# CNC rotary table for small machining centres

**Who and why**
- Job shops with three-axis machining centres reclamp parts for every side. They need a compact fourth axis that turns the work under CNC control, locks it for cutting, and also turns during rotary milling.

**Targets**
- Drive torque at least 30 N m; speed at least 20 rpm; endless rotation.
- Holding torque at rest at least 200 N m.
- Indexing within 45 arcseconds.
- Cutting thrust into the face: 7.5 kN.
- Work: 25 kg with the spindle level, its mass up to 50 mm off the axis; 50 kg with the spindle upright on a sub-plate.
- The work must not turn the table when power is off.
- 25 mm bar passes through.

**Size and mass**
- At most 350 wide, 190 deep and 220 mm high, without the conduits.
- At most 35 kg, so that two people can lift it.

**Fits**
- Machine bed: 14 mm T-slots, 63 mm apart, M12 bolts.
- Centre height 105 mm, to match users' tailstocks.
- Fixtures 105 mm across: 60 mm spigot, four M8 screws on a 75 mm circle, and a 10 mm pin 41 mm from the axis, midway between two screws.
- Supplies: 230 V servo-axis drive, 24 V signals, air at 5 bar.

**Environment**
- Flood coolant and chips. Mostly index and hold, with some continuous turning.

**Business**
- 1,200 a year.
- Factory cost under $2,500.
- We build machine-tool accessories. We have no gear or thread grinder, and one fitter assembles each table with hand tools.

# The design

## What the numbers ask for

Turning and holding are separate load cases. On a wheel of 45 mm pitch radius, 30 N m is 670 N at the teeth; 200 N m would be 4.4 kN. The teeth should position the work, and something else should hold it.

The offset work asks for 25 × 9.81 × 0.05 = 12 N m, well inside the drive torque. An error of 45 arcseconds is 0.0098 mm at 45 mm radius, so wheel pitch and backlash matter more than motor resolution.

## Fitting the reduction under a 105 mm centre height

| Choice | At the brief's limits | Result |
|---|---|---|
| Direct-drive ring motor | 30 N m without gearing; with power off, a brake would have to hold the full 12 N m | Loses on brake size, and on cost |
| One 90:1 worm stage, module 2 | 180 mm wheel and 30 mm worm: centres (180 + 30)/2 = 105 mm | Worm axis would lie in the bed surface |
| 45:1 worm, motor direct | 30/(45 × 0.4) = 1.7 N m | Uses 87% of a 1.91 N m motor |
| 2:1 spur gears, then 45:1 worm | 30/(90 × 0.4) = 0.83 N m; centres 60 mm | Chosen |

The 0.4 is an assumed worm efficiency. A stock 600 W, 1.91 N m servo has torque to spare, and 20 rpm needs 1,800 of its 3,000 rpm. The spur gears sit before the worm: their 0.06 mm of play at 28 mm radius shrinks 45 times, to 10 arcseconds at the spindle.

The worm is single-start, with a lead angle of atan(2/30) = 3.8 degrees, to resist being driven by the work.

## Taking out the worm's play

The mesh has 0.02 mm of nominal play, which is 92 arcseconds at 45 mm. It must be adjustable. The worm therefore runs in a sleeve whose bores are 2 mm off centre. Turning the sleeve 6 degrees either way moves the worm 2 × sin 6° = 0.2 mm up or down. Two set screws turn it, and the worm cap's screws lock it.

The motor plate must follow. A 22 mm plug gauge, hollowed to clear the gear's end screw, goes through the plate into the input gear's collar and restores the gear centres.

## Holding 200 N m with 5 bar

| Choice | Working at friction 0.15, mean radius 55 mm | Result |
|---|---|---|
| One disc, two faces | 12.1 kN, so a ring piston 197 mm across round a 90 mm bore | Leaves 6 mm below it for wall and foot |
| Four discs, eight faces | 200/(8 × 0.15 × 0.055) = 3.0 kN | Chosen |

The piston is 140 mm across with a 90 mm step: 9,030 mm² × 0.5 MPa = 4.5 kN. After return springs, seal drag and disc flexing, an estimated 3.5 kN reaches the faces and holds 230 N m.

Four 0.4 mm brake discs turn with the spindle between the clamp chamber's floor and four fixed discs. Each has 0.1 mm of running gap per side. Spokes on the turning discs and straps on the fixed ones flex along the axis. The piston's stroke is 0.3 + 8 × 0.1 = 1.1 mm. A shim ground at assembly centres the stack.

## Spindle, thrust and a wet bore

An 80 × 120 × 16 crossed roller bearing at the nose takes thrust and tilt in one row; its 42.1 kN static rating is 5.6 times the 7.5 kN thrust. The outer ring bears on a 6 mm housing lip: 7,500/(π × 120 × 6) = 3.3 MPa in shear. A 60 × 78 × 10 ball bearing supports the rear.

The 30 mm bore passes the bar and whatever coolant comes with it. The spindle's neck carries it through the dry clamp to a seal in the rear plate. Two lip seals stand back to back at the nose, against coolant and oil.

## One table, two positions

Three M12 slots suit the bed: one in the toe on the centre line and two in the heel, 126 mm apart, two T-slot pitches. Guide keys align it. For upright work, the rear plate has a ground base 144 mm across with four M8 taps. It stands 2 mm beyond the heel and nearly as far beyond the conduit box.

## Materials and processes at 1,200 a year

A solid block round the housing, 182 × 170 × 195 mm, would weigh 43 kg in iron, over the limit for the whole table. Casting saves that metal and its cutting time.

| Pieces | Material | Process and what it asks |
|---|---|---|
| Housing | Cast iron | Sand cast, machined; 1 degree draft, 2.5 mm stock |
| Cover | Aluminium A356 | Gravity die cast; 1.5 degree draft, 4.5 mm walls |
| Spindle | 31CrMoV9 | Turned, nitrided, ground in one holding |
| Worm | 31CrMoV9 | Turned, thread cut, nitrided, lapped, hard-coated |
| Worm wheel | 41CrAlMo7 | Turned, teeth cut on its ground bore, nitrided, honed |
| Input gear, pinion | 31CrMoV9 | Hobbed, nitrided; bores honed |
| Front ring, caps, sleeve, disc hub | Steel C45 | Turned, drilled, blackened |
| Piston, rear plate | Steel C45 | Turned, nickel-plated; cylinder bores ground |
| Brake and fixed discs, inner spacers, shim | Spring steel | Laser cut; shim ground |
| Outer spacers | Spring steel | Blanked; 16 per table repay a die |
| Return springs | Spring steel | Coiled |
| Motor plate, conduit box | Aluminium 6061-T6 | Milled |
| Guide keys | Steel C45 | Milled, hardened, ground |
| Pointer; rating plate | Stainless 304; aluminium 5052 | Laser cut |
| Gaskets | NBR | Die cut |

Without a gear grinder, the teeth need a hardening process that moves them little. Nitriding does that, and honing or lapping finishes the worm pair. Both members are steel, so the worm's thread needs its hard coat against scuffing.

Bought parts include the servo, bearings, seals, 3/2 air valve, two pressure switches, fittings and fasteners. Stock sizes serve the cost aim.

## Assembly order

1. Slide the worm sleeve into the housing and fit its set screws.
2. Build front ring, seals, bearings and warmed wheel on the spindle; insert from the front.
3. Wind the worm into the wheel; fit its seal and cap, and set the play.
4. Press in the rear oil seal, measure the clamp step, grind the shim, then fit studs, discs, hub, springs, piston, rear plate, tail seal, drain plug and inspection cap.
5. Fit input gear, motor plate on the plug gauge, motor with pinion, valve and switches.
6. Connect the leads with the cover held off, then close it.
7. Fit pointer and guide keys, open the inspection cap to fill with oil, close it, run in and measure.

## Check against the brief

| Target | Verdict |
|---|---|
| 30 N m drive | Met at the assumed 0.4 efficiency: 0.83 of 1.91 N m at the motor |
| 20 rpm, endless | Met: 33 rpm at 3,000 motor rpm; no stop |
| 200 N m holding | To be tested; estimated 230 N m |
| 45 arcseconds | To be tested: wheel pitch error and all play together may take 0.0098 mm at the teeth; if honing can't reach that, the control must correct the pitch |
| 7.5 kN thrust | Met on the spindle's axis: bearing rated 42.1 kN, 3.3 MPa in the lip; off the axis, to be tested |
| 25 kg level, 50 kg upright | Met on load: 12 of 30 N m level, 0.5 of 7.5 kN upright. Lubrication missed upright: the main bearing stands above the oil and needs its own grease or oil feed, not in the model yet |
| Holding with power off | Missed: the worm alone doesn't assure it; the servo needs a brake |
| 25 mm bar | Met: 30 mm bore |
| 350 × 190 × 220 mm | Met in depth and height: 172 and 199 mm; width, 311 mm without the brake, to be checked with it, as it lengthens the motor |
| 35 kg | Met: 29 kg |
| Bed, centre height, fixture, supplies | Met: 14 mm keys, M12 slots 2 × 63 mm apart; 105 mm; 60 mm recess, four M8 on 75 mm, 10 mm pin hole at 41 mm; 230 V, 24 V, 5 bar |
| Flood coolant and chips | To be tested |
| $2,500 | Not costed, which must be done before release, brake included; stock servo and bearings, castings and flat clamp discs serve it |
| One fitter, hand tools | Missed while the shim is ground at assembly; a set of ready-ground thicknesses must replace that |

Weak spots, of which the first three stay open:
- Holding falls below 200 N m if friction drops under about 0.13, so oil must stay out of the clamp. If the discs measure lower, it needs more faces or a larger piston.
- The clamp opens when air or power fails. The worm then holds alone, which needs flank friction above 0.063. Its smooth, oiled coat may come close to that. Before release the servo must therefore get a spring-applied brake, which holds the offset work with 12.3/90 = 0.14 N m even if the worm gives no friction at all. It costs more, needs two more leads and lengthens motor and cover, for which 350 − 311 = 39 mm is left. Still to be worked out are which motor with a brake keeps within that length, and how longer leads lie under the cover, which must then be drawn off further before anything is unplugged. The model still lacks the brake, its two leads and the longer motor and cover.
- Full torque at 20 rpm delivers 63 W and loses about 94 W in the gearing. Long rotary cuts need a temperature test.
- Resetting worm play also means resetting the motor plate.
- The worm wheel's teeth are slow to cut and may make it the dearest made piece.

design.py (build123d, millimetres) builds the pieces and their assembly, and ends with product, the parts list, where each made piece names the folder of its shop programs. Part 1 of 2:

FILE: design.py
"""CNC rotary table with a 105 mm spindle: servo, 2:1 gears, 45:1 worm, air-operated disc clamp.

Pieces on the spindle's line are drawn about z, measured back from the spindle's face.
Pieces on the worm's line are drawn about z, measured from under the spindle towards the motor;
the worm's sleeve and cap likewise, about the sleeve's line, which lies just behind it.
"""
from functools import cache
from math import acos, atan2, cos, dist, hypot, pi, radians, sin, sqrt, tan
from typing import NamedTuple

from build123d import *


X, Y, Z = Vector(1, 0, 0), Vector(0, 1, 0), Vector(0, 0, 1)
UP = (Align.CENTER, Align.CENTER, Align.MIN)
DOWN = (Align.CENTER, Align.CENTER, Align.MAX)
PITCH = {3: 0.5, 4: 0.7, 5: 0.8, 6: 1, 8: 1.25}
CLEAR = {3: 3.4, 4: 4.5, 5: 5.5, 6: 6.6}
COUNTERBORE = {4: 8, 5: 9.5, 6: 11}
SOCKET_HEAD = {3: (5.5, 2.5), 4: (7, 3), 5: (8.5, 4), 6: (10, 5)}  # ISO 4762: head, key
G18_D, G18_PITCH = 9.728, 0.907  # G1/8, ISO 228
FIT, K5 = 0.04, 0.01  # play of a slip fit, off the shaft; oversize of a bearing's seat
NIP = 0.5  # gap behind a piece that clamps a bearing, so that its screws bear on the bearing alone
POINT = 0.3  # height of a drill's point, in diameters


class Holes(NamedTuple):
    """Like holes: their mouths, the way in, diameter and depth; pitch if tapped, sink if counterbored."""
    at: list
    way: Vector
    d: float
    depth: float
    pitch: float = 0
    sink: tuple = ()
    reamed: bool = False


def tapped(at, way, m, depth):
    return Holes(at, way, m, depth, PITCH[m])


def clear(at, way, m, depth, sunk=0):
    return Holes(at, way, CLEAR[m], depth, sink=(COUNTERBORE[m], sunk) if sunk else ())


def circle(d, angles, z=0):
    return [Vector(d / 2 * cos(radians(a)), d / 2 * sin(radians(a)), z) for a in angles]


def spaced(n, first=0):
    return [first + 360 * k / n for k in range(n)]


def both_sides(corners):
    """One side's corners (y from the worm, z, radius), and their mirror images."""
    return [(WORM_Y + side * y, z, r) for side in (1, -1) for y, z, r in corners[::side]]


def seen_from(frame, points):
    return [frame.from_local_coords(p) for p in points]


# Layout
SOLE, CENTRE_HEIGHT, WORM_Y, WORM_CENTRES = 4, 105, 75, 60  # the guide keys stand out under the sole
WORM_MODULE, WHEEL_TEETH = 2, 45
GEAR_MODULE, PINION_TEETH, GEAR_TEETH, BACKLASH = 1, 28, 56, 0.03
AXIS_Z = SOLE + CENTRE_HEIGHT
WORM_Z = AXIS_Z - WORM_CENTRES
MOTOR_Z = WORM_Z + GEAR_MODULE * (PINION_TEETH + GEAR_TEETH) / 2
SPINDLE_LINE = Plane((0, 0, AXIS_Z), X, Y)
WORM_LINE = Plane((0, WORM_Y, WORM_Z), Z, X)
MOTOR_LINE = Plane((0, WORM_Y, MOTOR_Z), -Z, X)

# Housing
LEFT, RIGHT, TOP, FRONT, BACK, CORNER_R, EDGE_R = -76, 92, 183, 22, 135, 74, 3
SIDE_X, SIDE_Y, SIDE_SLOPE = 77, 16, 3  # the flange that takes the cover
FLANGE_R, FLANGE_Y, BLEND_R = 90, 120, 4  # the round flange at the back
FOOT_Y, FOOT_Z, LEDGE_Z = -10, 22, 24.5
SLOT_W, SLOT_Y, NUT_SEAT_D, NUT_SEAT_Z = 15, 4, 26, 20  # for an M12 T-bolt
HEEL_Y, HEEL_SLOT_X, HEEL_SLOT_Y = 160, 63, 148  # two more T-bolts, or strap clamps, hold the heel down
DRAFT, STOCK, PARTING = 1, 2.5, 126
ROOM_X, ROOM_Y, ROOM_Z, ROOM_R = (-58, 58), (53, 100), (25, 170), 12  # the oil room; its floor is level with the drain's sill
OIL_Z, GLASS_D, GLASS_PITCH, GLASS_SEAT_D = 100, 16, 1.5, 24  # the oil covers the mesh, and both spindle bearings dip in it
WEEP_Y, WEEP_Z, WEEP_D, WEEP_PITCH, WEEP_SEAT_D = 127, 38.5, 10, 1, 22  # the clamp chamber's drain
DRAIN, DRAIN_SEAT_D, DRAIN_D, DRAIN_PITCH = Vector(48, 25, 30), 24, 12, 1.5
KEY_W, KEY_H, KEY_L, KEY_YS = 14, 8, 20, (28, 147)  # keys 14 h6 for a T-slot 14, DIN 650

# Spindle, its bearings and the front ring
FACE_D, NOSE_END, RECESS_D, RECESS_END, BORE_D = 105, 15, 60, 28, 30  # recess 60 H7
TICK_STEP, TICK_D, TICK_DEEP, TICK_LONG, TICK_SHORT = 2, 1.5, 0.15, 8.5, 6  # round ticks, 2 degrees apart
RING_D, RING_Y, RING_SEAT, RING_FLAT, RING_CIRCLE, SEAT_PLAY = 152, 12, 24, 69.5, 139, 0.5
RING_ANGLES = [quarter + a for quarter in spaced(4) for a in (25, 65)]
FRONT_SEAL, FRONT_SEAL_Y = (90, 110, 7), 16  # bore, outside, width; two stand back to back, against coolant and oil
MAIN_BEARING, MAIN_Y, MAIN_SHOULDER_D = (80, 120, 16), 31, 108
REAR_BEARING, REAR_Y, CIRCLIP = (60, 78, 10), 101, (57, 2)  # circlip's groove and thickness
REAR_SEAL, REAR_SEAL_Y = (60, 80, 8), 114.5
TAIL_SEAL, TAIL_SEAL_Y, SPINDLE_END = (35, 52, 7), 154.5, 161.5  # the spindle's neck leads the wet bore right through the clamp
MAIN_END, TAIL_D, NECK_D = MAIN_Y + MAIN_BEARING[2], REAR_BEARING[0], TAIL_SEAL[0]
CIRCLIP_YS = (REAR_Y - CIRCLIP[1], REAR_Y + REAR_BEARING[2])
POINTER_W, POINTER_H, POINTER_T, POINTER_R, POINTER_HOLES, POINTER_HOLE_R = 35, 10, 1.5, 53, 20, 57.5
POINTER_MARK = [(-2, 5.5), (2, 5.5), (0, 1)]  # the index that the ticks are read against
RATING_R, RATING_CHORD, RATING_T = 87.5, 80.5, 0.5

# Disc clamp. 5 bar gives 4.5 kN, 3.5 kN of it reach the eight faces, which hold 230 N m at a friction of 0.15
BRAKE_Y, BRAKE_D, DISCS, DISC_T, SPACER_T = 123, 144, 4, 0.4, 0.6
ROTOR_D, STATOR_D, STATOR_BORE, STATOR_CIRCLE, HUB_CIRCLE = 120, 143, 100, 132, 46
SPOKES, SPOKE_W, SPOKE_ROOT_D = 8, 10, 56  # a brake disc's rim hangs on spokes: stiff in torque, soft along the axis
STUDS, STUD_L, STUD_SUNK = 4, 20, 10  # fixed discs and outer spacers are threaded onto the studs
STRAP_ANGLE, STRAP_SLOT, OUTER_SPACER = 72, 2, (9, 5.2)  # a slot behind each stud leaves a fixed disc's face hanging on straps
SHIM_T = 1.2  # the shim is ground to suit, so that the brake discs stand midway between the fixed ones
DISC_GAP, DISC_STEP = (SPACER_T - DISC_T) / 2, SPACER_T + DISC_T
SHIM_Y, PACK_END = BRAKE_Y + DISC_GAP - SHIM_T, BRAKE_Y + DISCS * DISC_STEP
PISTON_GAP, HUB_Y, HUB_T = 0.3, PACK_END - DISC_T - DISC_GAP, 6
STROKE = PISTON_GAP + 2 * DISCS * DISC_GAP
PISTON_D, PISTON_BORE, PISTON_PLAY, PISTON_Y, PISTON_END = 140, 76, 0.2, 135, 144
SKIRT_D, SKIRT_END = 90, 152  # the piston is stepped, so that both its O-rings run in plain ground bores
PLATE_D, PLATE_Y, RIM_END, PLATE_CIRCLE = 168, 133.5, 150, 156
BASE_D, PLATE_END = 144, 162  # for face-up work the table lies on this ground face, which stands out beyond all else
SPRING_D, SPRING_WIRE, SPRING_Y, SPRING_FREE, SPRING_CIRCLE = 8, 1.4, 113, 30, 130
AIR_ANGLE, AIR_D, AIR_Y, VALVE_Y, SWITCH_YS, VENT_Y = -22.5, 5, 143, 71, (93, 113), 125
AIR = SPINDLE_LINE.from_local_coords(circle(PLATE_CIRCLE, [AIR_ANGLE], BACK)[0])

# Worm drive
WORM_D, WORM_LEAD, WORM_HALF = 2 * WORM_CENTRES - WORM_MODULE * WHEEL_TEETH, pi * WORM_MODULE, 22
WORM_TIP_D, WORM_ROOT_D, WORM_ROOT_W, WORM_NECK_D = WORM_D + 2 * WORM_MODULE, WORM_D - 2.5 * WORM_MODULE, 1.3, 24
WHEEL_D, WHEEL_W, WHEEL_CIRCLE, WORM_PLAY = 96, 18, 70, 0.02
WHEEL_BORE, WHEEL_GRIP = 61, 0.02  # the wheel is shrunk on, so that it runs true
THROAT_R = WORM_D / 2 - WORM_MODULE
WHEEL_END = WORM_Y + WHEEL_W / 2
THRUST_BEARING, THRUST_X, NEEDLE_BEARING, NEEDLE_X = (17, 40, 12), -44, (20, 26, 16), 42
WORM_SEAL, WORM_SEAL_X, CUP_SEAT_D = (17, 30, 7), 62, NEEDLE_BEARING[1] - 0.03
NUT_X = THRUST_X - 2 * THRUST_BEARING[2]
SLEEVE_D, SLEEVE_BORE, SLEEVE_END, SLEEVE_RING_XS, WINDOW_W, WINDOW_H = 54, 35, 69.5, (-65, 63), 72, 10
SLEEVE_NOSE_D, SLEEVE_STEP = 46, -40  # the sleeve is stepped: each O-ring touches nothing until it meets its own lead-in
SLEEVE_SEATS = [(SLEEVE_D, 55.5, -68, SLEEVE_STEP + 1), (SLEEVE_NOSE_D, 49, 59, RIGHT)]  # diameter, the relief's before it, start, end
ECCENTRIC, SWING, SWING_SLOT = 2, 6, 6  # swung 6 degrees either way, the sleeve lifts or lowers the worm by 0.2 and sets its backlash
NOTCH_W, NOTCH_Y, NOTCH_Z = 6, 16.5, 15.5
SLEEVE_LINE = WORM_LINE.shift_origin(WORM_LINE.origin + Y * ECCENTRIC)
GEAR_X, GEAR_W, SHAFT_D, SHAFT_KEY, KEY_SUNK, KEY_PROUD = 73, 12, 14, 5, 3, 2.3  # keyed shaft 14, DIN 6885
GEAR_ROOM_X, GEAR_ROOM_D, PINION_ROOM_D = 70, 61, 36
GAUGE_D, COLLAR_D, COLLAR_END = 22, 30, 90  # a plug gauge through the motor plate into the gear's collar sets the gears' centres

# Caps
CAP_D, CAP_SEAT, CAP_X, CAP_END, CAP_CIRCLE, JACK_X, JACK_Z, JACK_L = 74, -74.5, -81, -92, 63, -70.5, 20, 20
CAP_ANGLES = spaced(6, 30)
LID_D, LID_T, LID_Y, LID_R, LID_ANGLE, LID_BORE, LID_DEEP, LID_CIRCLE = 55, 6.5, 68, 75.5, 50, 26, 22, 42
LID_WAY = Z.rotate(Axis.Y, -LID_ANGLE)
LID_SEAT = Plane(Vector(0, LID_Y, AXIS_Z) + LID_WAY * LID_R, Y, LID_WAY)

# Motor plate. Mate: servo 60 input, spigot 50 H7, 4 x M5 on 70
MOTOR_PLATE_T, MOTOR_PLATE_W, MOTOR_PLATE_Z, MOTOR_PLATE_R = 10, 86, (15, 123), (22, 5)
MOTOR_SQ, MOTOR_L, MOTOR_SPIGOT, MOTOR_CIRCLE, MOTOR_FLANGE_T, MOTOR_SHAFT_L = 60, 108, 50, 70, 7.5, 30
MOTOR_X = RIGHT + MOTOR_PLATE_T
MOTOR_FACE = Plane((MOTOR_X, WORM_Y, MOTOR_Z), Y, -X)
MOTOR_SOCKETS = [Vector(-5, 37, -z) for z in (58, 82)]  # power, encoder

# Cover
GASKET_T, GASKET_SQUEEZE = 1, 0.15  # the gasket is drawn at its free thickness
COVER_X, COVER_END, COVER_WALL, COVER_DRAFT, COVER_EDGE_R = 97.5, 219, 4.5, 1.5, 6.5
COVER_W, COVER_Z, COVER_BOLTS_W, COVER_BOLTS_Z = 118, (5, 183.5), 104, (12.5, 176.5)
HOOD_W, HOOD_FLOOR, HOOD_EAVES, HOOD_RIDGE, RIDGE_W = 113, 8.5, 164, 181, 32
HOOD_CORNERS = both_sides([(HOOD_W / 2, HOOD_FLOOR, 32), (HOOD_W / 2, HOOD_EAVES, 14), (RIDGE_W / 2, HOOD_RIDGE, 20)])
COVER_CORNERS = both_sides([(COVER_W / 2, z, 4) for z in COVER_Z])
HIP_X, HIP_Z = 186, 165
COVER_FACE = RIGHT + GASKET_T - GASKET_SQUEEZE
EARTH_BOSS_D, EARTH_BOSS_H, EARTH_LUG_T = 12, 9, 0.8

# Conduit box, over a window in the cover's back. Its two conduits leave along the cover, clear of the table in both positions
BOX_X, BOX_Z, BOX_SIZE, BOX_R, BOX_ROOM, BOX_ROOM_R, BOX_BOLTS = 136, 112, (62, 78, 28), 5, (46, 56, 25), 6, (44, 67)
BOX_WAY = Y.rotate(Axis.Z, -COVER_DRAFT)
BOX_SEAT = Plane((BOX_X, WORM_Y + HOOD_W / 2 - (BOX_X - COVER_X) * tan(radians(COVER_DRAFT)), BOX_Z), BOX_WAY.cross(Z), BOX_WAY)
BOX_FACE = BOX_SEAT.offset(GASKET_T - GASKET_SQUEEZE)
FITTING_D, FITTING_PITCH, FITTINGS_APART, CONDUIT_BORE, CONDUIT_D = 20, 1.5, 32, 13, 17.5

# Holes of the pieces on the spindle's line
FIXTURE_TAPS = tapped(circle(75, spaced(4, 45)), Z, 8, 14)
PIN_HOLE = Holes(circle(82, [0]), Z, 10, 11, reamed=True)  # 10 H7
WHEEL_TAPS = tapped(circle(WHEEL_CIRCLE, spaced(6), MAIN_END), -Z, 5, 10)
DOWEL_HOLES = Holes(circle(WHEEL_CIRCLE, spaced(2, 90), MAIN_END), -Z, 5, 12)  # for spring pins
HUB_TAPS = tapped(circle(HUB_CIRCLE, spaced(SPOKES), SHIM_Y), -Z, 5, 11)
TAIL_DOWEL_HOLES = Holes(circle(HUB_CIRCLE, spaced(2, 180 / SPOKES), SHIM_Y), -Z, 5, 12)  # for spring pins
RING_HOLES = clear(circle(RING_CIRCLE, RING_ANGLES, RING_Y), Z, 6, RING_SEAT - RING_Y, 6.5)
JACKING_TAPS = tapped(circle(RING_CIRCLE, spaced(2), RING_Y), Z, 6, RING_SEAT - RING_Y + 1)
POINTER_TAPS = tapped([Vector(s * POINTER_HOLES / 2, -POINTER_HOLE_R, RING_Y) for s in (-1, 1)], Z, 3, 7)


def at_z(holes, z):
    return [Vector(p.X, p.Y, z) for p in holes.at]


WHEEL_HOLES = clear(at_z(WHEEL_TAPS, WHEEL_END), -Z, 5, WHEEL_END - MAIN_END)
WHEEL_DOWEL_HOLES = DOWEL_HOLES._replace(way=Z, depth=18)
PULLER_TAPS = tapped(circle(WHEEL_CIRCLE, spaced(2, 30), WHEEL_END), -Z, 5, 10)
HUB_END = HUB_Y + HUB_T
HUB_HOLES = clear(at_z(HUB_TAPS, HUB_END), -Z, 5, HUB_T)
HUB_DOWEL_HOLES = Holes(at_z(TAIL_DOWEL_HOLES, HUB_END), -Z, 5, HUB_T)
HUB_JACKING_TAPS = tapped(circle(HUB_CIRCLE, spaced(2, 90 + 180 / SPOKES), HUB_END), -Z, 5, HUB_T + 1)
PLATE_HOLES = clear(circle(PLATE_CIRCLE, spaced(8), RIM_END), -Z, 5, RIM_END - BACK, 6.5)
PLATE_JACKING_TAPS = tapped(circle(PLATE_CIRCLE, spaced(2, 22.5), RIM_END), -Z, 6, RIM_END - BACK + 1)
BASE_TAPS = tapped(circle(115, spaced(4, 45), PLATE_END), -Z, 8, 10)  # for a sub-plate, in face-up work
PLATE_AIR_SEAT = (9, 1.2)  # for an O-ring 6 x 1.5
PLATE_AIR_HOLE = Holes(circle(PLATE_CIRCLE, [AIR_ANGLE], BACK), Z, 3.5, AIR_Y - BACK + 1.5, sink=PLATE_AIR_SEAT)
AIR_WAY = -X.rotate(Axis.Z, AIR_ANGLE)
PLATE_CROSS_HOLE = Holes(circle(PLATE_D, [AIR_ANGLE], AIR_Y), AIR_WAY, 3.3, 16)
PLATE_CROSS_TAP = tapped(PLATE_CROSS_HOLE.at, AIR_WAY, 4, 5)
STATOR_BOLTS, SPRING_PLACES = circle(STATOR_CIRCLE, spaced(STUDS)), circle(SPRING_CIRCLE, spaced(STUDS, 180 / STUDS))

# Holes of the other pieces
CAP_HOLES = clear(circle(CAP_CIRCLE, CAP_ANGLES, CAP_END), Z, 4, CAP_X - CAP_END, 5)._replace(d=4.8)  # wide: the cap follows the worm
LID_HOLES = clear(circle(LID_CIRCLE, spaced(4, 45), LID_T), -Z, 4, LID_T, 4.3)
OIL_HOLES = Holes([Vector(0, 0, z) for z in (-18, 18)], -X, 12, SLEEVE_D / 2 + 1)
GEAR_TAP = tapped([Vector(0, 0, GEAR_X + GEAR_W - 0.2)], -Z, 5, 11)
PINION_HUB_D, PINION_END = 24, 96
PINION_TAP = tapped([Vector(0, PINION_HUB_D / 2, PINION_END - 5)], -Y, 4, 7)
MOTOR_TAPS = tapped(seen_from(MOTOR_FACE, circle(MOTOR_CIRCLE, spaced(4, 45))), -X, 5, MOTOR_PLATE_T + 1)
MOTOR_PLATE_HOLES = clear([Vector(MOTOR_X, WORM_Y + s * y, z) for y, z in ((29, 28), (36, MOTOR_Z)) for s in (-1, 1)],
                          -X, 5, MOTOR_PLATE_T, 5.5)._replace(d=5.8)  # wide: the plate follows the worm
COVER_HOLES = clear([Vector(COVER_FACE, WORM_Y + s * COVER_BOLTS_W / 2, z) for z in COVER_BOLTS_Z for s in (-1, 1)], X, 6, COVER_X - COVER_FACE + 1)
BOX_TAPS = tapped([place.position for place in GridLocations(*BOX_BOLTS, 2, 2)], Z, 4, 12)
BOX_HOLES = clear(seen_from(BOX_SEAT, BOX_TAPS.at), -BOX_WAY, 4, COVER_WALL)
FITTING_TAPS = Holes([Vector(BOX_SIZE[0] / 2, s * FITTINGS_APART / 2, BOX_SIZE[2] / 2) for s in (1, -1)], -X, FITTING_D, 11, FITTING_PITCH)  # power, control
COVER_EARTH_TAP = tapped([Vector(COVER_END - COVER_WALL - EARTH_BOSS_H, WORM_Y, 145)], X, 4, 8)
KEY_HOLE = clear([Vector(0, 0, 0)], Z, 5, KEY_H, 5.2)

# Holes of the housing, by the side that they are cut from
FRONT_HOLES = {
    "ring screws": tapped(seen_from(SPINDLE_LINE, at_z(RING_HOLES, RING_SEAT)), Y, 6, 13),
    "drain port": Holes([DRAIN], Y, DRAIN_D, 14, DRAIN_PITCH),
    "drain passage": Holes([DRAIN], Y, DRAIN_D - DRAIN_PITCH, ROOM_Y[0] - DRAIN.Y + 3),
}
BACK_HOLES = {
    "rear plate screws": tapped(seen_from(SPINDLE_LINE, at_z(PLATE_HOLES, BACK)), -Y, 5, 9),
    "disc studs": tapped(seen_from(SPINDLE_LINE.offset(BRAKE_Y), STATOR_BOLTS), -Y, 5, STUD_SUNK + 1.5),
    "spring pockets": Holes(seen_from(SPINDLE_LINE.offset(BRAKE_Y), SPRING_PLACES), -Y, SPRING_D + 0.5, 0, sink=(SPRING_D + 0.5, BRAKE_Y - SPRING_Y)),
}
AIR_PASSAGE = Holes([AIR], -Y, AIR_D, BACK - VALVE_Y + 2)
AIR_PORTS = [Vector(RIGHT, y, AIR.Z) for y in (VALVE_Y, *SWITCH_YS)]
VALVE_FACE = Plane(AIR_PORTS[0], -Z, X)
RIGHT_HOLES = {
    "cover screws": tapped([Vector(RIGHT, p.Y, p.Z) for p in COVER_HOLES.at], -X, 6, 11),
    "motor plate screws": tapped([Vector(RIGHT, p.Y, p.Z) for p in MOTOR_PLATE_HOLES.at], -X, 5, 13),
    "earth screws": tapped([Vector(RIGHT, y, 162) for y in (85, 55)], -X, 4, 8),
    "air ports": Holes(AIR_PORTS, -X, G18_D, 9, G18_PITCH),
    "air cross holes": Holes(AIR_PORTS, -X, AIR_D, RIGHT - AIR.X + 2),
    "clamp vent": Holes([Vector(RIGHT, VENT_Y, AXIS_Z + 10)], -X, 3, RIGHT - BRAKE_D / 2 + 2),
}
GLASS, WEEP = Vector(CAP_SEAT, WORM_Y, OIL_Z), Vector(CAP_SEAT, WEEP_Y, WEEP_Z)
LEFT_HOLES = {
    "cap screws": tapped(seen_from(SLEEVE_LINE, at_z(CAP_HOLES, CAP_SEAT)), X, 4, 9),
    "sight glass": Holes([GLASS], X, GLASS_D, ROOM_X[0] - CAP_SEAT - 1, GLASS_PITCH),
    "clamp drain port": Holes([WEEP], X, WEEP_D, 9, WEEP_PITCH),
    "clamp drain passage": Holes([WEEP], X, 7, 68),
}
LID_TAPS = tapped(seen_from(LID_SEAT, at_z(LID_HOLES, 0)), -LID_WAY, 4, 9.5)
KEY_TAPS = tapped([Vector(0, y, KEY_H) for y in KEY_YS], Z, 5, 8.5)
BACKLASH_TAPS = Holes([Vector(JACK_X, FRONT - 2, WORM_Z + s * JACK_Z) for s in (-1, 1)], Y, 4, 43, PITCH[4], (CLEAR[4], 26))

# Turned outlines as (diameter, z) or (diameter, z, chamfer): the outside, then the bore, both with z rising
SPINDLE = ([(FACE_D, 0, 1), (FACE_D, NOSE_END, 0.5), (FRONT_SEAL[0], NOSE_END), (FRONT_SEAL[0], MAIN_Y, 1.5), (MAIN_BEARING[0], MAIN_Y),
            (MAIN_BEARING[0], MAIN_END - NIP, 0.5), (WHEEL_BORE + WHEEL_GRIP, MAIN_END - NIP), (WHEEL_BORE + WHEEL_GRIP, WHEEL_END - 3),
            (TAIL_D + K5, WHEEL_END - 1), (TAIL_D + K5, SHIM_Y, 1.5), (NECK_D, SHIM_Y), (NECK_D, SPINDLE_END, 1)],
           [(RECESS_D, 0, 1.2), (RECESS_D, RECESS_END), (54, RECESS_END, 0.5), (54, 36), (48, 36, 0.5), (48, 44), (BORE_D, 44, 1), (BORE_D, SPINDLE_END, 0.5)])
FRONT_RING = ([(RING_D, RING_Y, 0.8), (RING_D, RING_SEAT - NIP, 0.3), (MAIN_BEARING[1] - FIT, RING_SEAT - NIP), (MAIN_BEARING[1] - FIT, MAIN_Y, 0.5)],
              [(FACE_D + 1, RING_Y, 0.5), (FACE_D + 1, FRONT_SEAL_Y), (FRONT_SEAL[1], FRONT_SEAL_Y), (FRONT_SEAL[1], MAIN_Y, 0.5)])
WHEEL = ([(90, MAIN_END, 0.3), (90, MAIN_END + 3), (82, MAIN_END + 3), (82, WHEEL_END - WHEEL_W), (WHEEL_D, WHEEL_END - WHEEL_W), (WHEEL_D, WHEEL_END)],
         [(WHEEL_BORE, MAIN_END, 1), (WHEEL_BORE, WHEEL_END, 0.5)])
HUB = ([(SPOKE_ROOT_D, HUB_Y, 0.3), (SPOKE_ROOT_D, HUB_END, 0.5)], [(NECK_D + 0.3, HUB_Y, 0.3), (NECK_D + 0.3, HUB_END, 0.3)])
PISTON = ([(ROTOR_D, PACK_END + PISTON_GAP, 0.5), (ROTOR_D, PISTON_Y), (PISTON_D - PISTON_PLAY, PISTON_Y, 0.3), (PISTON_D - PISTON_PLAY, PISTON_END - 1, 0.5),
           (ROTOR_D, PISTON_END - 1), (ROTOR_D, PISTON_END), (SKIRT_D - PISTON_PLAY, PISTON_END), (SKIRT_D - PISTON_PLAY, SKIRT_END, 0.5)],
          [(STATOR_BORE, PACK_END + PISTON_GAP, 0.5), (STATOR_BORE, PLATE_Y), (PISTON_BORE, PLATE_Y, 0.3), (PISTON_BORE, SKIRT_END, 0.3)])
REAR_PLATE = ([(BRAKE_D - 0.2, PLATE_Y, 0.3), (BRAKE_D - 0.2, BACK), (PLATE_D, BACK, 0.3), (PLATE_D, RIM_END, 0.5), (BASE_D, RIM_END), (BASE_D, PLATE_END, 0.5)],
              [(PISTON_D, PLATE_Y, 0.7), (PISTON_D, PISTON_END), (SKIRT_D, PISTON_END, 0.7), (SKIRT_D, SKIRT_END + 0.5), (44, SKIRT_END + 0.5, 0.3),
               (44, TAIL_SEAL_Y), (TAIL_SEAL[1], TAIL_SEAL_Y), (TAIL_SEAL[1], PLATE_END, 0.7)])
WORM = ([(THRUST_BEARING[0], NUT_X - 11, 0.8), (THRUST_BEARING[0], NUT_X), (THRUST_BEARING[0] + K5, NUT_X), (THRUST_BEARING[0] + K5, THRUST_X),
         (WORM_NECK_D, THRUST_X, 0.5), (WORM_NECK_D, -WORM_HALF - 3),
         (WORM_TIP_D, -WORM_HALF), (WORM_TIP_D, WORM_HALF), (WORM_NECK_D, WORM_HALF + 3), (WORM_NECK_D, NEEDLE_X - 4, 0.5),
         (NEEDLE_BEARING[0], NEEDLE_X - 4), (NEEDLE_BEARING[0], WORM_SEAL_X - 2, 1), (WORM_SEAL[0], WORM_SEAL_X - 2), (WORM_SEAL[0], GEAR_X, 0.5),
         (SHAFT_D - 0.02, GEAR_X), (SHAFT_D - 0.02, GEAR_TAP.at[0].Z, 0.3)], [])
SLEEVE = ([(CAP_D, CAP_X), (CAP_D, CAP_SEAT, 0.3), (SLEEVE_D - FIT, CAP_SEAT), (SLEEVE_D - FIT, SLEEVE_STEP, 1),
           (SLEEVE_NOSE_D - FIT, SLEEVE_STEP), (SLEEVE_NOSE_D - FIT, SLEEVE_END, 1)], [])
SLEEVE_BORES = ([(THRUST_BEARING[1], CAP_X, 1), (THRUST_BEARING[1], THRUST_X), (SLEEVE_BORE, THRUST_X), (SLEEVE_BORE, NEEDLE_X - 2),
                 (CUP_SEAT_D, NEEDLE_X - 2), (CUP_SEAT_D, WORM_SEAL_X, 0.5), (WORM_SEAL[1], WORM_SEAL_X), (WORM_SEAL[1], SLEEVE_END, 0.5)])
CAP_RIM = [(CAP_D, CAP_END, 0.8), (CAP_D, CAP_X - NIP)]
CAP_SPIGOT = [(THRUST_BEARING[1] - FIT, CAP_X - NIP), (THRUST_BEARING[1] - FIT, NUT_X, 0.3)]
CAP_ROOM = [(31, CAP_X - 1), (31, NUT_X - 2), (SLEEVE_BORE, NUT_X - 2), (SLEEVE_BORE, NUT_X)]
LID = ([(LID_BORE - 0.1, -8, 0.8), (LID_BORE - 0.1, 0), (LID_D, 0, 0.3), (LID_D, LID_T, 1)], [])
GEAR = ([(GEAR_MODULE * (GEAR_TEETH + 2), GEAR_X, 0.3), (GEAR_MODULE * (GEAR_TEETH + 2), GEAR_X + GEAR_W, 0.3),
         (COLLAR_D, GEAR_X + GEAR_W), (COLLAR_D, COLLAR_END, 0.5)],
        [(SHAFT_D, GEAR_X, 0.5), (SHAFT_D, GEAR_X + GEAR_W, 0.3), (GAUGE_D, GEAR_X + GEAR_W), (GAUGE_D, COLLAR_END, 0.5)])
PINION = ([(GEAR_MODULE * (PINION_TEETH + 2), GEAR_X - 0.5, 0.3), (GEAR_MODULE * (PINION_TEETH + 2), GEAR_X + GEAR_W + 0.5, 0.3),
           (PINION_HUB_D, GEAR_X + GEAR_W + 0.5), (PINION_HUB_D, PINION_END, 0.5)],
          [(SHAFT_D + 0.02, GEAR_X - 0.5, 0.3), (SHAFT_D + 0.02, PINION_END, 0.5)])


class Groove(NamedTuple):
    """A ring groove: its floor's diameter, where it starts, its width, and the diameter that it is cut into."""
    floor: float
    z: float
    w: float
    mouth: float


CIRCLIP_GROOVES = [Groove(CIRCLIP[0], z, CIRCLIP[1] + 0.15, TAIL_D + K5) for z in (CIRCLIP_YS[0] - 0.15, CIRCLIP_YS[1])]
RING_GROOVE = Groove(MAIN_BEARING[1] - 3, RING_SEAT + 2, 2.65, MAIN_BEARING[1])
PISTON_GROOVES = [Groove(PISTON_D - 4.4, PISTON_Y + 1.5, 3.15, PISTON_D), Groove(SKIRT_D - 4.4, PISTON_END + 3, 3.15, SKIRT_D)]
SLEEVE_GROOVES = [Groove(d - 3, x, 2.65, d) for d, x in zip((SLEEVE_D, SLEEVE_NOSE_D), SLEEVE_RING_XS)]
CAP_GROOVE = Groove(THRUST_BEARING[1] - 3, CAP_X + 3, 2.65, THRUST_BEARING[1])
LID_GROOVE = Groove(LID_BORE - 3, -5, 2.65, LID_BORE)
NUT_RELIEF = Groove(THRUST_BEARING[0] - 1.6, NUT_X - 1, 2.5, THRUST_BEARING[0] + K5)


# ---- Features that the pieces share

def chamfered(line, outside=True):
    """The points of a turned outline with its chamfers worked in."""
    way = -1 if outside else 1
    ends = [(line[0][0] + 10 * way, line[0][1]), *line, (line[-1][0] + 10 * way, line[-1][1])]
    points = []
    for before, (d, z, *c), after in zip(ends, line, ends[2:]):
        for to_d, to_z, *_ in (before, after) if c else ():
            share = c[0] / dist((d / 2, z), (to_d / 2, to_z))
            points.append((d + (to_d - d) * share, z + (to_z - z) * share))
        if not c:
            points.append((d, z))
    return points


def turned(outside, bore=(), grooves=()):
    inside = chamfered(bore, False) if bore else [(0, outside[0][1]), (0, outside[-1][1])]
    with BuildPart() as piece:
        with BuildSketch(Plane.XZ):
            Polygon(*[(d / 2, z) for d, z in inside[::-1] + chamfered(outside)], align=None)
            for groove in grooves:
                with Locations((groove.mouth / 2, groove.z + groove.w / 2)):
                    Rectangle(abs(groove.mouth - groove.floor), groove.w, mode=Mode.SUBTRACT)
        revolve(axis=Axis.Z)
    return piece.part


def bore(at, way, d, depth, lead_in=0, mode=Mode.SUBTRACT):
    """Cuts a flat-bottomed bore in the piece being built."""
    with Locations(Plane(at, z_dir=way)):
        Cylinder(d / 2, depth, align=UP, mode=mode)
        if lead_in:
            Cone(d / 2 + lead_in, d / 2, lead_in, align=UP, mode=Mode.SUBTRACT)


def drilled(holes):
    """Diameter and depth of the drill; under a thread it leaves two pitches for the tap's lead."""
    return round((holes.d - holes.pitch) * 20) / 20, holes.depth + 2 * holes.pitch


def drill(*groups):
    """Cuts holes in the piece being built."""
    for holes in groups:
        d, depth = drilled(holes)
        steps = sorted({(d, depth), (holes.d, holes.depth), holes.sink or (d, depth)}, reverse=True)
        line, z = [], 0
        for step_d, step_z in steps:
            if step_z > z:
                line += [(step_d, z), (step_d, step_z)]
                z = step_z
        tool = turned(line + [(0.02, z + POINT * d)] * bool(holes.depth))
        with Locations(*[Plane(p, z_dir=holes.way) for p in holes.at]):
            add(tool, mode=Mode.SUBTRACT)


def tooth_spaces(module, teeth, first):
    """All that a 20 degree hob takes from a blank; first is the angle of a tooth's middle."""
    pitch_r = module * teeth / 2
    base_r, root_r, tip_r = pitch_r * cos(radians(20)), pitch_r - 1.25 * module, pitch_r + 1.1 * module

    def flank(r, side):
        roll = acos(min(base_r / r, 1))
        half = (pi * module / 2 + BACKLASH) / (2 * pitch_r) - tan(radians(20)) + radians(20) + tan(roll) - roll
        return r * cos(half), side * r * sin(half)

    with BuildSketch() as space:
        with BuildLine():
            for side in (-1, 1):
                ThreePointArc(*[flank(r, side) for r in (root_r, pitch_r, tip_r)])
            for r in (root_r, tip_r):
                Line(flank(r, -1), flank(r, 1))
        make_face()
    return [space.face().rotate(Axis.Z, a) for a in spaced(teeth, first + 180 / teeth)]


def rounded(corners):
    """A flat outline from its corners as (x, y, radius)."""
    with BuildSketch() as outline:
        Polygon(*[corner[:2] for corner in corners], align=None)
        for x, y, r in corners:
            fillet(outline.vertices().sort_by_distance((x, y))[0], r)
    return outline.face()


def drafted(outline, front, back):
    """A casting's outline, given at the parting, drawn in by the draft towards front and back."""
    face = Plane.XZ.offset(-PARTING) * outline.face()
    return [extrude(face, abs(y - PARTING), Y * (y - PARTING), taper=DRAFT, mode=Mode.PRIVATE) for y in (front, back) if y != PARTING]


# ---- Housing

GROWTH = (PARTING - FRONT) * tan(radians(DRAFT))  # of the outline, from the front wall to the parting


@cache
def housing_outside():
    """The outside of the casting, with its machining stock."""
    with BuildSketch() as outline:
        with Locations((LEFT - GROWTH, SOLE - STOCK - GROWTH)):
            Rectangle(RIGHT + STOCK - LEFT + 2 * GROWTH, TOP - SOLE + STOCK + 2 * GROWTH, align=Align.MIN)
        fillet(outline.vertices().group_by(Axis.X)[0].sort_by(Axis.Y)[-1], CORNER_R + GROWTH)
    with BuildSketch() as foot:
        with Locations((LEFT - GROWTH + 0.2, SOLE - STOCK - GROWTH + 0.2)):
            Rectangle(SIDE_X - LEFT + 2 * GROWTH - 0.2, LEDGE_Z - SOLE + STOCK + 2 * GROWTH - 0.2, align=Align.MIN)
    with BuildPart() as body:
        add(drafted(outline, SIDE_Y, BACK + STOCK))
        with BuildSketch() as step:  # the front wall lies back from the side flange
            Polygon((2 * LEFT, 0), (SIDE_X, 0), (SIDE_X, SIDE_Y), (SIDE_X - SIDE_SLOPE, FRONT), (2 * LEFT, FRONT), align=None)
            fillet(step.vertices().sort_by_distance((SIDE_X, FRONT + 5))[0], EDGE_R)
        extrude(amount=2 * TOP, both=True, mode=Mode.SUBTRACT)
        wall = body.faces().filter_by(Plane.XZ).sort_by(Axis.Y)[1]
        fillet([e for e in wall.edges() if e.center().Z > SOLE and e.center().X < SIDE_X - 10], EDGE_R)
    with BuildPart() as toe:
        add(drafted(foot, FOOT_Y, PARTING))
        front = toe.faces().sort_by(Axis.Y)[0]
        fillet(front.edges().sort_by(Axis.Z)[1:] + toe.edges().filter_by(lambda e: e.length > 100 and e.center().Z > 10 and FOOT_Y + 1 < e.center().Y < PARTING - 1), 4)
    with BuildPart() as flange:
        with BuildSketch(Plane.XZ) as section:
            lean = tan(radians(2 * DRAFT))
            Polygon((0, FLANGE_Y), (FLANGE_R - (PARTING - FLANGE_Y) * lean, FLANGE_Y), (FLANGE_R, PARTING),
                    (FLANGE_R - (BACK + STOCK - PARTING) * lean, BACK + STOCK), (0, BACK + STOCK), align=None)
            fillet(section.vertices().group_by(Axis.Y)[0].sort_by(Axis.X)[-1], 2)
        revolve(axis=Axis.Z)
    with BuildPart() as blend:  # between the body and the back flange
        add(drafted(outline, FLANGE_Y - 2 * BLEND_R, PARTING))
        bore((0, FLANGE_Y, AXIS_Z), Y, 4 * FLANGE_R, PARTING - FLANGE_Y, mode=Mode.ADD)
        fillet(blend.faces().filter_by(Plane.XZ).sort_by(Axis.Y)[1].inner_wires()[0].edges(), BLEND_R)
        bore(SPINDLE_LINE.origin, Y, 2 * FLANGE_R - 5, FLANGE_Y + 1, mode=Mode.INTERSECT)
    with BuildPart() as casting:
        add(body.part)
        add(blend.part)
        add(SPINDLE_LINE * flange.part)
        add(toe.part)
        add(drafted(foot, PARTING, HEEL_Y))
        with BuildSketch(Plane.YZ.offset(LEFT + 6)):  # the wall blends into the foot
            with Locations((FRONT - 4, LEDGE_Z - 1)):
                Rectangle(5, 5, align=Align.MIN)
            with Locations((FRONT - 4, LEDGE_Z + 3.9)):
                Circle(4, mode=Mode.SUBTRACT)
        extrude(amount=SIDE_X - LEFT - 7)
    return casting.part


def lid_boss():
    return LID_SEAT * Pos(0, 0, STOCK) * Cylinder(LID_D / 2 - 1, 14, align=DOWN, mode=Mode.PRIVATE)


@cache
def oil_room():
    (left, right), (low, high) = ROOM_X, ROOM_Z
    outline = rounded([(left, low, ROOM_R), (right, low, ROOM_R), (right, high, ROOM_R), (left, high, CORNER_R - ROOM_R)])
    with BuildPart() as room:
        extrude(Plane.XZ.offset(-ROOM_Y[0]) * outline, ROOM_Y[1] - ROOM_Y[0], Y)
        fillet(room.edges().filter_by(Plane.XZ), EDGE_R)
    return room.part


def ring_seat():
    with BuildSketch() as seat:
        Circle(RING_D / 2 + SEAT_PLAY)
        split(bisect_by=Plane.XZ.offset(-RING_FLAT - SEAT_PLAY))
        fillet([v for v in seat.vertices() if v.Y > RING_FLAT], 11)
    return seat.face()


def make_housing():
    with BuildPart() as housing:
        add(housing_outside())
        add(lid_boss())
        add(oil_room(), mode=Mode.SUBTRACT)
        with Locations((RIGHT, 0, SOLE)):  # sole and right side
            Box(400, 400, 400, align=(Align.MAX, Align.CENTER, Align.MIN), mode=Mode.INTERSECT)
        with Locations((2 * LEFT, BACK, FOOT_Z), (SIDE_X, BACK, 0)):  # the back, above and beside the heel
            Box(400, 40, 400, align=Align.MIN, mode=Mode.SUBTRACT)
        with BuildSketch():
            with Locations(*[(s * HEEL_SLOT_X, HEEL_SLOT_Y + 20) for s in (-1, 1)]):
                SlotCenterToCenter(40, SLOT_W, rotation=90)
        extrude(amount=FOOT_Z, mode=Mode.SUBTRACT)
        with Locations((0, SIDE_Y, FOOT_Z)):  # the foot's clamping pads
            Box(200, 40, 10, align=(Align.CENTER, Align.MAX, Align.MIN), mode=Mode.SUBTRACT)
        for width, z, high in ((SLOT_W, 0, FOOT_Z), (NUT_SEAT_D, NUT_SEAT_Z, 5)):
            with BuildSketch(Plane.XY.offset(z)):
                with Locations((0, SLOT_Y - 20)):
                    SlotCenterToCenter(40, width, rotation=90)
            extrude(amount=high, mode=Mode.SUBTRACT)
        with Locations((0, HEEL_Y, 0)):
            Box(KEY_W, HEEL_Y - FOOT_Y, KEY_H, align=(Align.CENTER, Align.MAX, Align.MIN), mode=Mode.SUBTRACT)
        bore(DRAIN, -Y, DRAIN_SEAT_D, 40)
        extrude(SPINDLE_LINE.offset(RING_SEAT) * ring_seat(), 10, -Y, mode=Mode.SUBTRACT)
        axis = SPINDLE_LINE.origin
        bore(axis + Y * RING_SEAT, Y, MAIN_BEARING[1], MAIN_END - RING_SEAT, 1)
        bore(axis, Y, MAIN_SHOULDER_D, ROOM_Y[0] + 1)
        bore(axis, Y, REAR_BEARING[1], BACK)
        bore(axis + Y * BRAKE_Y, -Y, REAR_SEAL[1], BRAKE_Y - REAR_SEAL_Y, 0.5)
        bore(axis + Y * BRAKE_Y, Y, BRAKE_D, BACK - BRAKE_Y)
        bore(SLEEVE_LINE.origin + X * CAP_SEAT, -X, CAP_D + 1, 10)
        for d, relief, start, end in SLEEVE_SEATS:
            lead_in = (relief - d) / 2 / tan(radians(30))
            add(SLEEVE_LINE * turned([(relief, CAP_SEAT), (relief, start), (d, start + lead_in), (d, end)]), mode=Mode.SUBTRACT)
        bore(GLASS, -X, GLASS_SEAT_D, 10)
        bore(WEEP, -X, WEEP_SEAT_D, 10)
        bore(WORM_LINE.origin + X * GEAR_ROOM_X, X, GEAR_ROOM_D, RIGHT)
        bore(MOTOR_LINE.origin + X * GEAR_ROOM_X, X, PINION_ROOM_D, RIGHT)
        bore(LID_SEAT.origin, LID_WAY, LID_D + 1, 10)
        bore(LID_SEAT.origin, -LID_WAY, LID_BORE, LID_DEEP, 1)
        drill(*FRONT_HOLES.values(), *BACK_HOLES.values(), *RIGHT_HOLES.values(), *LEFT_HOLES.values(), AIR_PASSAGE, LID_TAPS, KEY_TAPS, BACKLASH_TAPS)
    return housing.part


def make_guide_key():
    with BuildPart() as key:
        Box(KEY_W - 0.01, KEY_L, KEY_H, align=UP)
        drill(KEY_HOLE)
    return key.part


def make_rating_plate():
    with BuildPart() as plate:
        with BuildSketch() as outline:
            Circle(RATING_R)
            split(bisect_by=Plane.ZX.offset(RATING_CHORD))
            fillet(outline.vertices(), 0.5)
        extrude(amount=RATING_T)
    return plate.part


def make_inspection_cap():
    with BuildPart() as cap:
        add(turned(*LID, [LID_GROOVE]))
        drill(LID_HOLES)
    return cap.part


# ---- Spindle

def make_spindle():
    with BuildPart() as spindle:
        add(turned(*SPINDLE, CIRCLIP_GROOVES))
        drill(FIXTURE_TAPS, PIN_HOLE, WHEEL_TAPS, DOWEL_HOLES, HUB_TAPS, TAIL_DOWEL_HOLES)
        for step, length in ((TICK_STEP, TICK_SHORT), (10, TICK_LONG)):
            with PolarLocations((FACE_D + TICK_D) / 2 - TICK_DEEP, 360 // step):
                Cylinder(TICK_D / 2, length, align=UP, mode=Mode.SUBTRACT)
    return spindle.part


def make_front_ring():
    with BuildPart() as ring:
        add(turned(*FRONT_RING, [RING_GROOVE]))
        split(bisect_by=Plane.XZ.offset(-RING_FLAT))
        drill(RING_HOLES, JACKING_TAPS, POINTER_TAPS)
    return ring.part


def make_pointer():
    with BuildPart() as pointer:
        with BuildSketch() as outline:
            Rectangle(POINTER_W, POINTER_H, align=(Align.CENTER, Align.MIN))
            fillet(outline.vertices(), 1)
            with Locations((0, POINTER_HOLE_R - POINTER_R)):
                with GridLocations(POINTER_HOLES, 0, 2, 1):
                    Circle(CLEAR[3] / 2, mode=Mode.SUBTRACT)
        extrude(amount=POINTER_T)
        with BuildSketch(Plane.XY.offset(POINTER_T)):  # the engraved index mark
            mark = Polygon(*POINTER_MARK[::-1], align=None, mode=Mode.PRIVATE)
            add(offset(mark, 0.15, mode=Mode.PRIVATE))
            add(offset(mark, -0.15, mode=Mode.PRIVATE), mode=Mode.SUBTRACT)
        extrude(amount=-0.3, mode=Mode.SUBTRACT)
    return pointer.part


def wheel_space(aside):
    """The room that the worm's thread sweeps between two of the wheel's teeth, so far aside of the worm's axis."""
    pitch_r, slope, rise = WORM_MODULE * WHEEL_TEETH / 2, tan(radians(20)), WORM_LEAD / (2 * pi)
    top = sqrt((WORM_D / 2 + 1.25 * WORM_MODULE) ** 2 - aside ** 2)  # heights over the worm's axis
    low = WORM_CENTRES - WHEEL_D / 2 - 0.2

    def flank(height, side):
        r = hypot(aside, height)
        along = side * ((WORM_LEAD - WORM_ROOT_W + WORM_PLAY) / 2 - (r - WORM_ROOT_D / 2) * slope) - rise * atan2(aside, height)
        lean = rise * aside / r ** 2 - side * slope * height / r
        contact = (WORM_D / 2 - height) / lean  # where the thread's normal passes through the pitch point
        turn, y = (contact - along) / pitch_r, WORM_CENTRES - height
        return Vector(contact * cos(turn) - y * sin(turn), contact * sin(turn) + y * cos(turn))

    with BuildSketch(Plane.XY.offset(WORM_Y + aside)) as space:
        with BuildLine():
            left, right = [[flank(top + (low - top) * k / 4, side) for k in range(5)] for side in (-1, 1)]
            root = [left[0], (left[0] + right[0]).normalized() * (WORM_CENTRES - top), right[0]]
            add([Edge.make_spline(points, parameters=range(len(points))) for points in (left, root, right)])
            Line(left[-1], right[-1])
        make_face()
    return space.sketch


def make_worm_wheel():
    """Its throated teeth wrap round the worm and touch it along lines."""
    space = loft([wheel_space(k * (WHEEL_W + 1) / 4) for k in range(-2, 3)])
    with BuildPart() as wheel:
        add(turned(*WHEEL))
        with Locations((0, 0, WORM_Y)):
            Torus(WORM_CENTRES, THROAT_R, mode=Mode.SUBTRACT)
        drill(WHEEL_HOLES, WHEEL_DOWEL_HOLES, PULLER_TAPS)
        with PolarLocations(0, WHEEL_TEETH, 180 / WHEEL_TEETH):
            add(space, mode=Mode.SUBTRACT)
    return wheel.part


# ---- Disc clamp

def flat_ring(d, hole, thickness, *hole_groups):
    with BuildPart() as ring:
        with BuildSketch():
            Circle(d / 2)
            Circle(hole / 2, mode=Mode.SUBTRACT)
            for places, size in hole_groups:
                with Locations(*places):
                    Circle(size / 2, mode=Mode.SUBTRACT)
        extrude(amount=thickness)
    return ring.part


def hub_ring(d, thickness):
    return flat_ring(d, NECK_D + 0.3, thickness, (at_z(HUB_TAPS, 0), CLEAR[5]), (at_z(TAIL_DOWEL_HOLES, 0), TAIL_DOWEL_HOLES.d + 0.2))


def make_brake_disc():
    with BuildPart() as disc:
        add(hub_ring(ROTOR_D, DISC_T))
        with BuildSketch() as windows:
            Circle(STATOR_BORE / 2)
            Circle(SPOKE_ROOT_D / 2, mode=Mode.SUBTRACT)
            with PolarLocations(0, SPOKES):
                Rectangle(ROTOR_D, SPOKE_W, align=(Align.MIN, Align.CENTER), mode=Mode.SUBTRACT)
            fillet(windows.vertices(), 2)
        extrude(amount=DISC_T, mode=Mode.SUBTRACT)
    return disc.part


def make_inner_spacer():
    return hub_ring(SPOKE_ROOT_D, SPACER_T)


def make_disc_shim(thickness=SHIM_T):
    return hub_ring(SPOKE_ROOT_D, thickness)


def arc_slots(d, angles, sweep_angle, width):
    """Adds like slots along a circle to the sketch being built."""
    for a in angles:
        SlotArc(CenterArc((0, 0), d / 2, a - sweep_angle / 2, sweep_angle, mode=Mode.PRIVATE), width)


def make_fixed_disc():
    with BuildPart() as disc:
        add(flat_ring(STATOR_D, STATOR_BORE, DISC_T, (STATOR_BOLTS, CLEAR[5]), (SPRING_PLACES, SPRING_D + 0.6)))
        with BuildSketch():
            arc_slots(ROTOR_D + STRAP_SLOT, spaced(STUDS), STRAP_ANGLE, STRAP_SLOT)
        extrude(amount=DISC_T, mode=Mode.SUBTRACT)
    return disc.part


def make_outer_spacer():
    return flat_ring(*OUTER_SPACER, SPACER_T)


def make_disc_hub():
    with BuildPart() as hub:
        add(turned(*HUB))
        drill(HUB_HOLES, HUB_DOWEL_HOLES, HUB_JACKING_TAPS)
    return hub.part


def make_piston():
    return turned(*PISTON, PISTON_GROOVES)


def make_return_spring():
    return flat_ring(SPRING_D, SPRING_D - 2 * SPRING_WIRE, PISTON_Y - SPRING_Y)


def make_rear_plate():
    """The clamp's cylinder, laid on the housing in flange sealant. Its shaft seal faces outward, against the coolant."""
    with BuildPart() as plate:
        add(turned(*REAR_PLATE))
        drill(PLATE_HOLES, PLATE_JACKING_TAPS, BASE_TAPS, PLATE_AIR_HOLE, PLATE_CROSS_HOLE, PLATE_CROSS_TAP)
    return plate.part


# ---- Worm drive

def make_worm():
    flank = (WORM_TIP_D + 1 - WORM_ROOT_D) / 2 * tan(radians(20))
    with BuildPart() as turn:
        with BuildSketch(Plane.XZ):
            Polygon((WORM_ROOT_D / 2, -WORM_ROOT_W / 2), (WORM_TIP_D / 2 + 0.5, -WORM_ROOT_W / 2 - flank),
                    (WORM_TIP_D / 2 + 0.5, WORM_ROOT_W / 2 + flank), (WORM_ROOT_D / 2, WORM_ROOT_W / 2), align=None)
        sweep(path=Helix(WORM_LEAD, WORM_LEAD, WORM_D / 2, mode=Mode.PRIVATE), is_frenet=True)
    with BuildPart() as worm:
        add(turned(*WORM, [NUT_RELIEF]))
        for k in range(-5, 5):
            add(Pos(0, 0, k * WORM_LEAD) * turn.part, mode=Mode.SUBTRACT)
        with BuildSketch(Plane.YZ.offset(SHAFT_D / 2 - KEY_SUNK)):
            with Locations((0, GEAR_X + GEAR_W / 2 + 5)):
                SlotOverall(GEAR_W + 10, SHAFT_KEY, rotation=90)
        extrude(amount=KEY_SUNK + 2, mode=Mode.SUBTRACT)
        drill(GEAR_TAP)
    return worm.part


def make_worm_sleeve():
    with BuildPart() as sleeve:
        add(turned(*SLEEVE, SLEEVE_GROOVES))
        with Locations((0, ECCENTRIC)):
            add(turned(chamfered(SLEEVE_BORES, False)), mode=Mode.SUBTRACT)
        with Locations((WINDOW_H, 0, 0)):  # the wheel reaches the worm here
            Box(SLEEVE_D, 2 * SLEEVE_D, WINDOW_W, align=(Align.MIN, Align.CENTER, Align.CENTER), mode=Mode.SUBTRACT)
        drill(OIL_HOLES)
        with BuildSketch(Plane.ZX.offset(NOTCH_Y)):  # two screws push on these notches and turn the sleeve
            with Locations(*[(JACK_X, s * (NOTCH_Z + 10)) for s in (-1, 1)]):
                SlotOverall(20, NOTCH_W, rotation=90)
        extrude(amount=SLEEVE_D / 2, mode=Mode.SUBTRACT)
        with BuildSketch(Plane.XY.offset(CAP_X)):
            arc_slots(CAP_CIRCLE, CAP_ANGLES, 2 * SWING, SWING_SLOT)
        extrude(amount=CAP_SEAT - CAP_X, mode=Mode.SUBTRACT)
    return sleeve.part


def make_worm_cap():
    with BuildPart() as cap:
        add(turned(CAP_RIM))
        with Locations((0, ECCENTRIC)):
            add(turned(CAP_SPIGOT, grooves=[CAP_GROOVE]))
            add(turned(CAP_ROOM), mode=Mode.SUBTRACT)
        drill(CAP_HOLES)
    return cap.part


def spur_gear(blank, teeth, first):
    with BuildPart() as gear:
        add(turned(*blank))
        with BuildSketch(Plane.XY.offset(GEAR_X - 1)):
            add(tooth_spaces(GEAR_MODULE, teeth, first))
            Rectangle(SHAFT_D / 2 + KEY_PROUD, SHAFT_KEY, align=(Align.MIN, Align.CENTER))
        extrude(amount=PINION_END - GEAR_X + 2, mode=Mode.SUBTRACT)
    return gear.part


def make_worm_gear():
    return spur_gear(GEAR, GEAR_TEETH, 180 / GEAR_TEETH)

def make_pinion():
    with BuildPart() as pinion:
        add(spur_gear(PINION, PINION_TEETH, 0))
        drill(PINION_TAP)
    return pinion.part


def motor_plate_outline():
    return rounded(both_sides([(MOTOR_PLATE_W / 2, z, r) for z, r in zip(MOTOR_PLATE_Z, MOTOR_PLATE_R)]))


def make_motor_plate():
    with BuildPart() as plate:
        extrude(Plane.YZ.offset(RIGHT) * motor_plate_outline(), MOTOR_PLATE_T, X)
        bore(MOTOR_FACE.origin, -X, MOTOR_SPIGOT, MOTOR_PLATE_T)
        bore(WORM_LINE.origin + X * MOTOR_X, -X, GAUGE_D, MOTOR_PLATE_T, 0.5)
        drill(MOTOR_TAPS, MOTOR_PLATE_HOLES)
    return plate.part


# ---- Cover

def hood_section(inset):
    """The hood's outline at the flange, drawn in by inset."""
    with BuildSketch() as section:
        add(rounded(HOOD_CORNERS))
        offset(amount=-inset)
    return section.face()


@cache
def hood(inset):
    """The hood's outside, or with inset the room in it. It runs on past the flange."""
    past = 20
    start = hood_section(COVER_EDGE_R - past * tan(radians(COVER_DRAFT)))
    hip = Vector(HOOD_RIDGE - HIP_Z, 0, COVER_END - HIP_X).normalized()
    with BuildPart() as body:
        extrude(Plane.YZ.offset(COVER_X - past) * start, COVER_END - COVER_EDGE_R - COVER_X + past, X, taper=COVER_DRAFT)
        split(bisect_by=Plane((COVER_END, 0, HIP_Z), z_dir=-hip).offset(COVER_EDGE_R))
        offset(amount=COVER_EDGE_R - inset, kind=Kind.ARC)
    return body.part


def cover_outside(face_x):
    """Hood and flange, solid, down to the joint at face_x."""
    with BuildPart() as body:
        with Locations((COVER_X, WORM_Y, AXIS_Z)):
            Box(COVER_X - face_x, 300, 300, align=(Align.MAX, Align.CENTER, Align.CENTER))
        add(hood(0))
        fillet(body.faces().filter_by(Plane.YZ).filter_by_position(Axis.X, COVER_X, COVER_X)[0].inner_wires()[0].edges(), 4)
        with Locations(*[Plane((COVER_X, p.Y, p.Z), z_dir=X) for p in COVER_HOLES.at]):  # room for the washers
            Cone(6.5, 7, 5, align=UP, mode=Mode.SUBTRACT)
        extrude(Plane.YZ.offset(face_x) * rounded(COVER_CORNERS), COVER_END - face_x + 1, X, taper=COVER_DRAFT, mode=Mode.INTERSECT)
    return body.part


def earth_boss():
    with BuildPart() as boss:
        Cone(EARTH_BOSS_D / 2, EARTH_BOSS_D / 2 - 0.5, EARTH_BOSS_H, align=UP)
        Cylinder(EARTH_BOSS_D, 1, align=DOWN)  # its root lies in the end wall
        fillet(boss.edges().filter_by(Plane.XY).group_by(Axis.Z)[1].sort_by(SortBy.RADIUS)[0], 2)
    return Plane(COVER_EARTH_TAP.at[0] + X * EARTH_BOSS_H, z_dir=-X) * boss.part


def make_cover():
    with BuildPart() as cover:
        add(cover_outside(COVER_FACE))
        add(hood(COVER_WALL), mode=Mode.SUBTRACT)
        add(earth_boss())
        with BuildSketch(BOX_SEAT.offset(1)):
            RectangleRounded(*BOX_ROOM[:2], BOX_ROOM_R)
        extrude(amount=-COVER_WALL - 2, mode=Mode.SUBTRACT)
        drill(COVER_HOLES, BOX_HOLES, COVER_EARTH_TAP)
    return cover.part
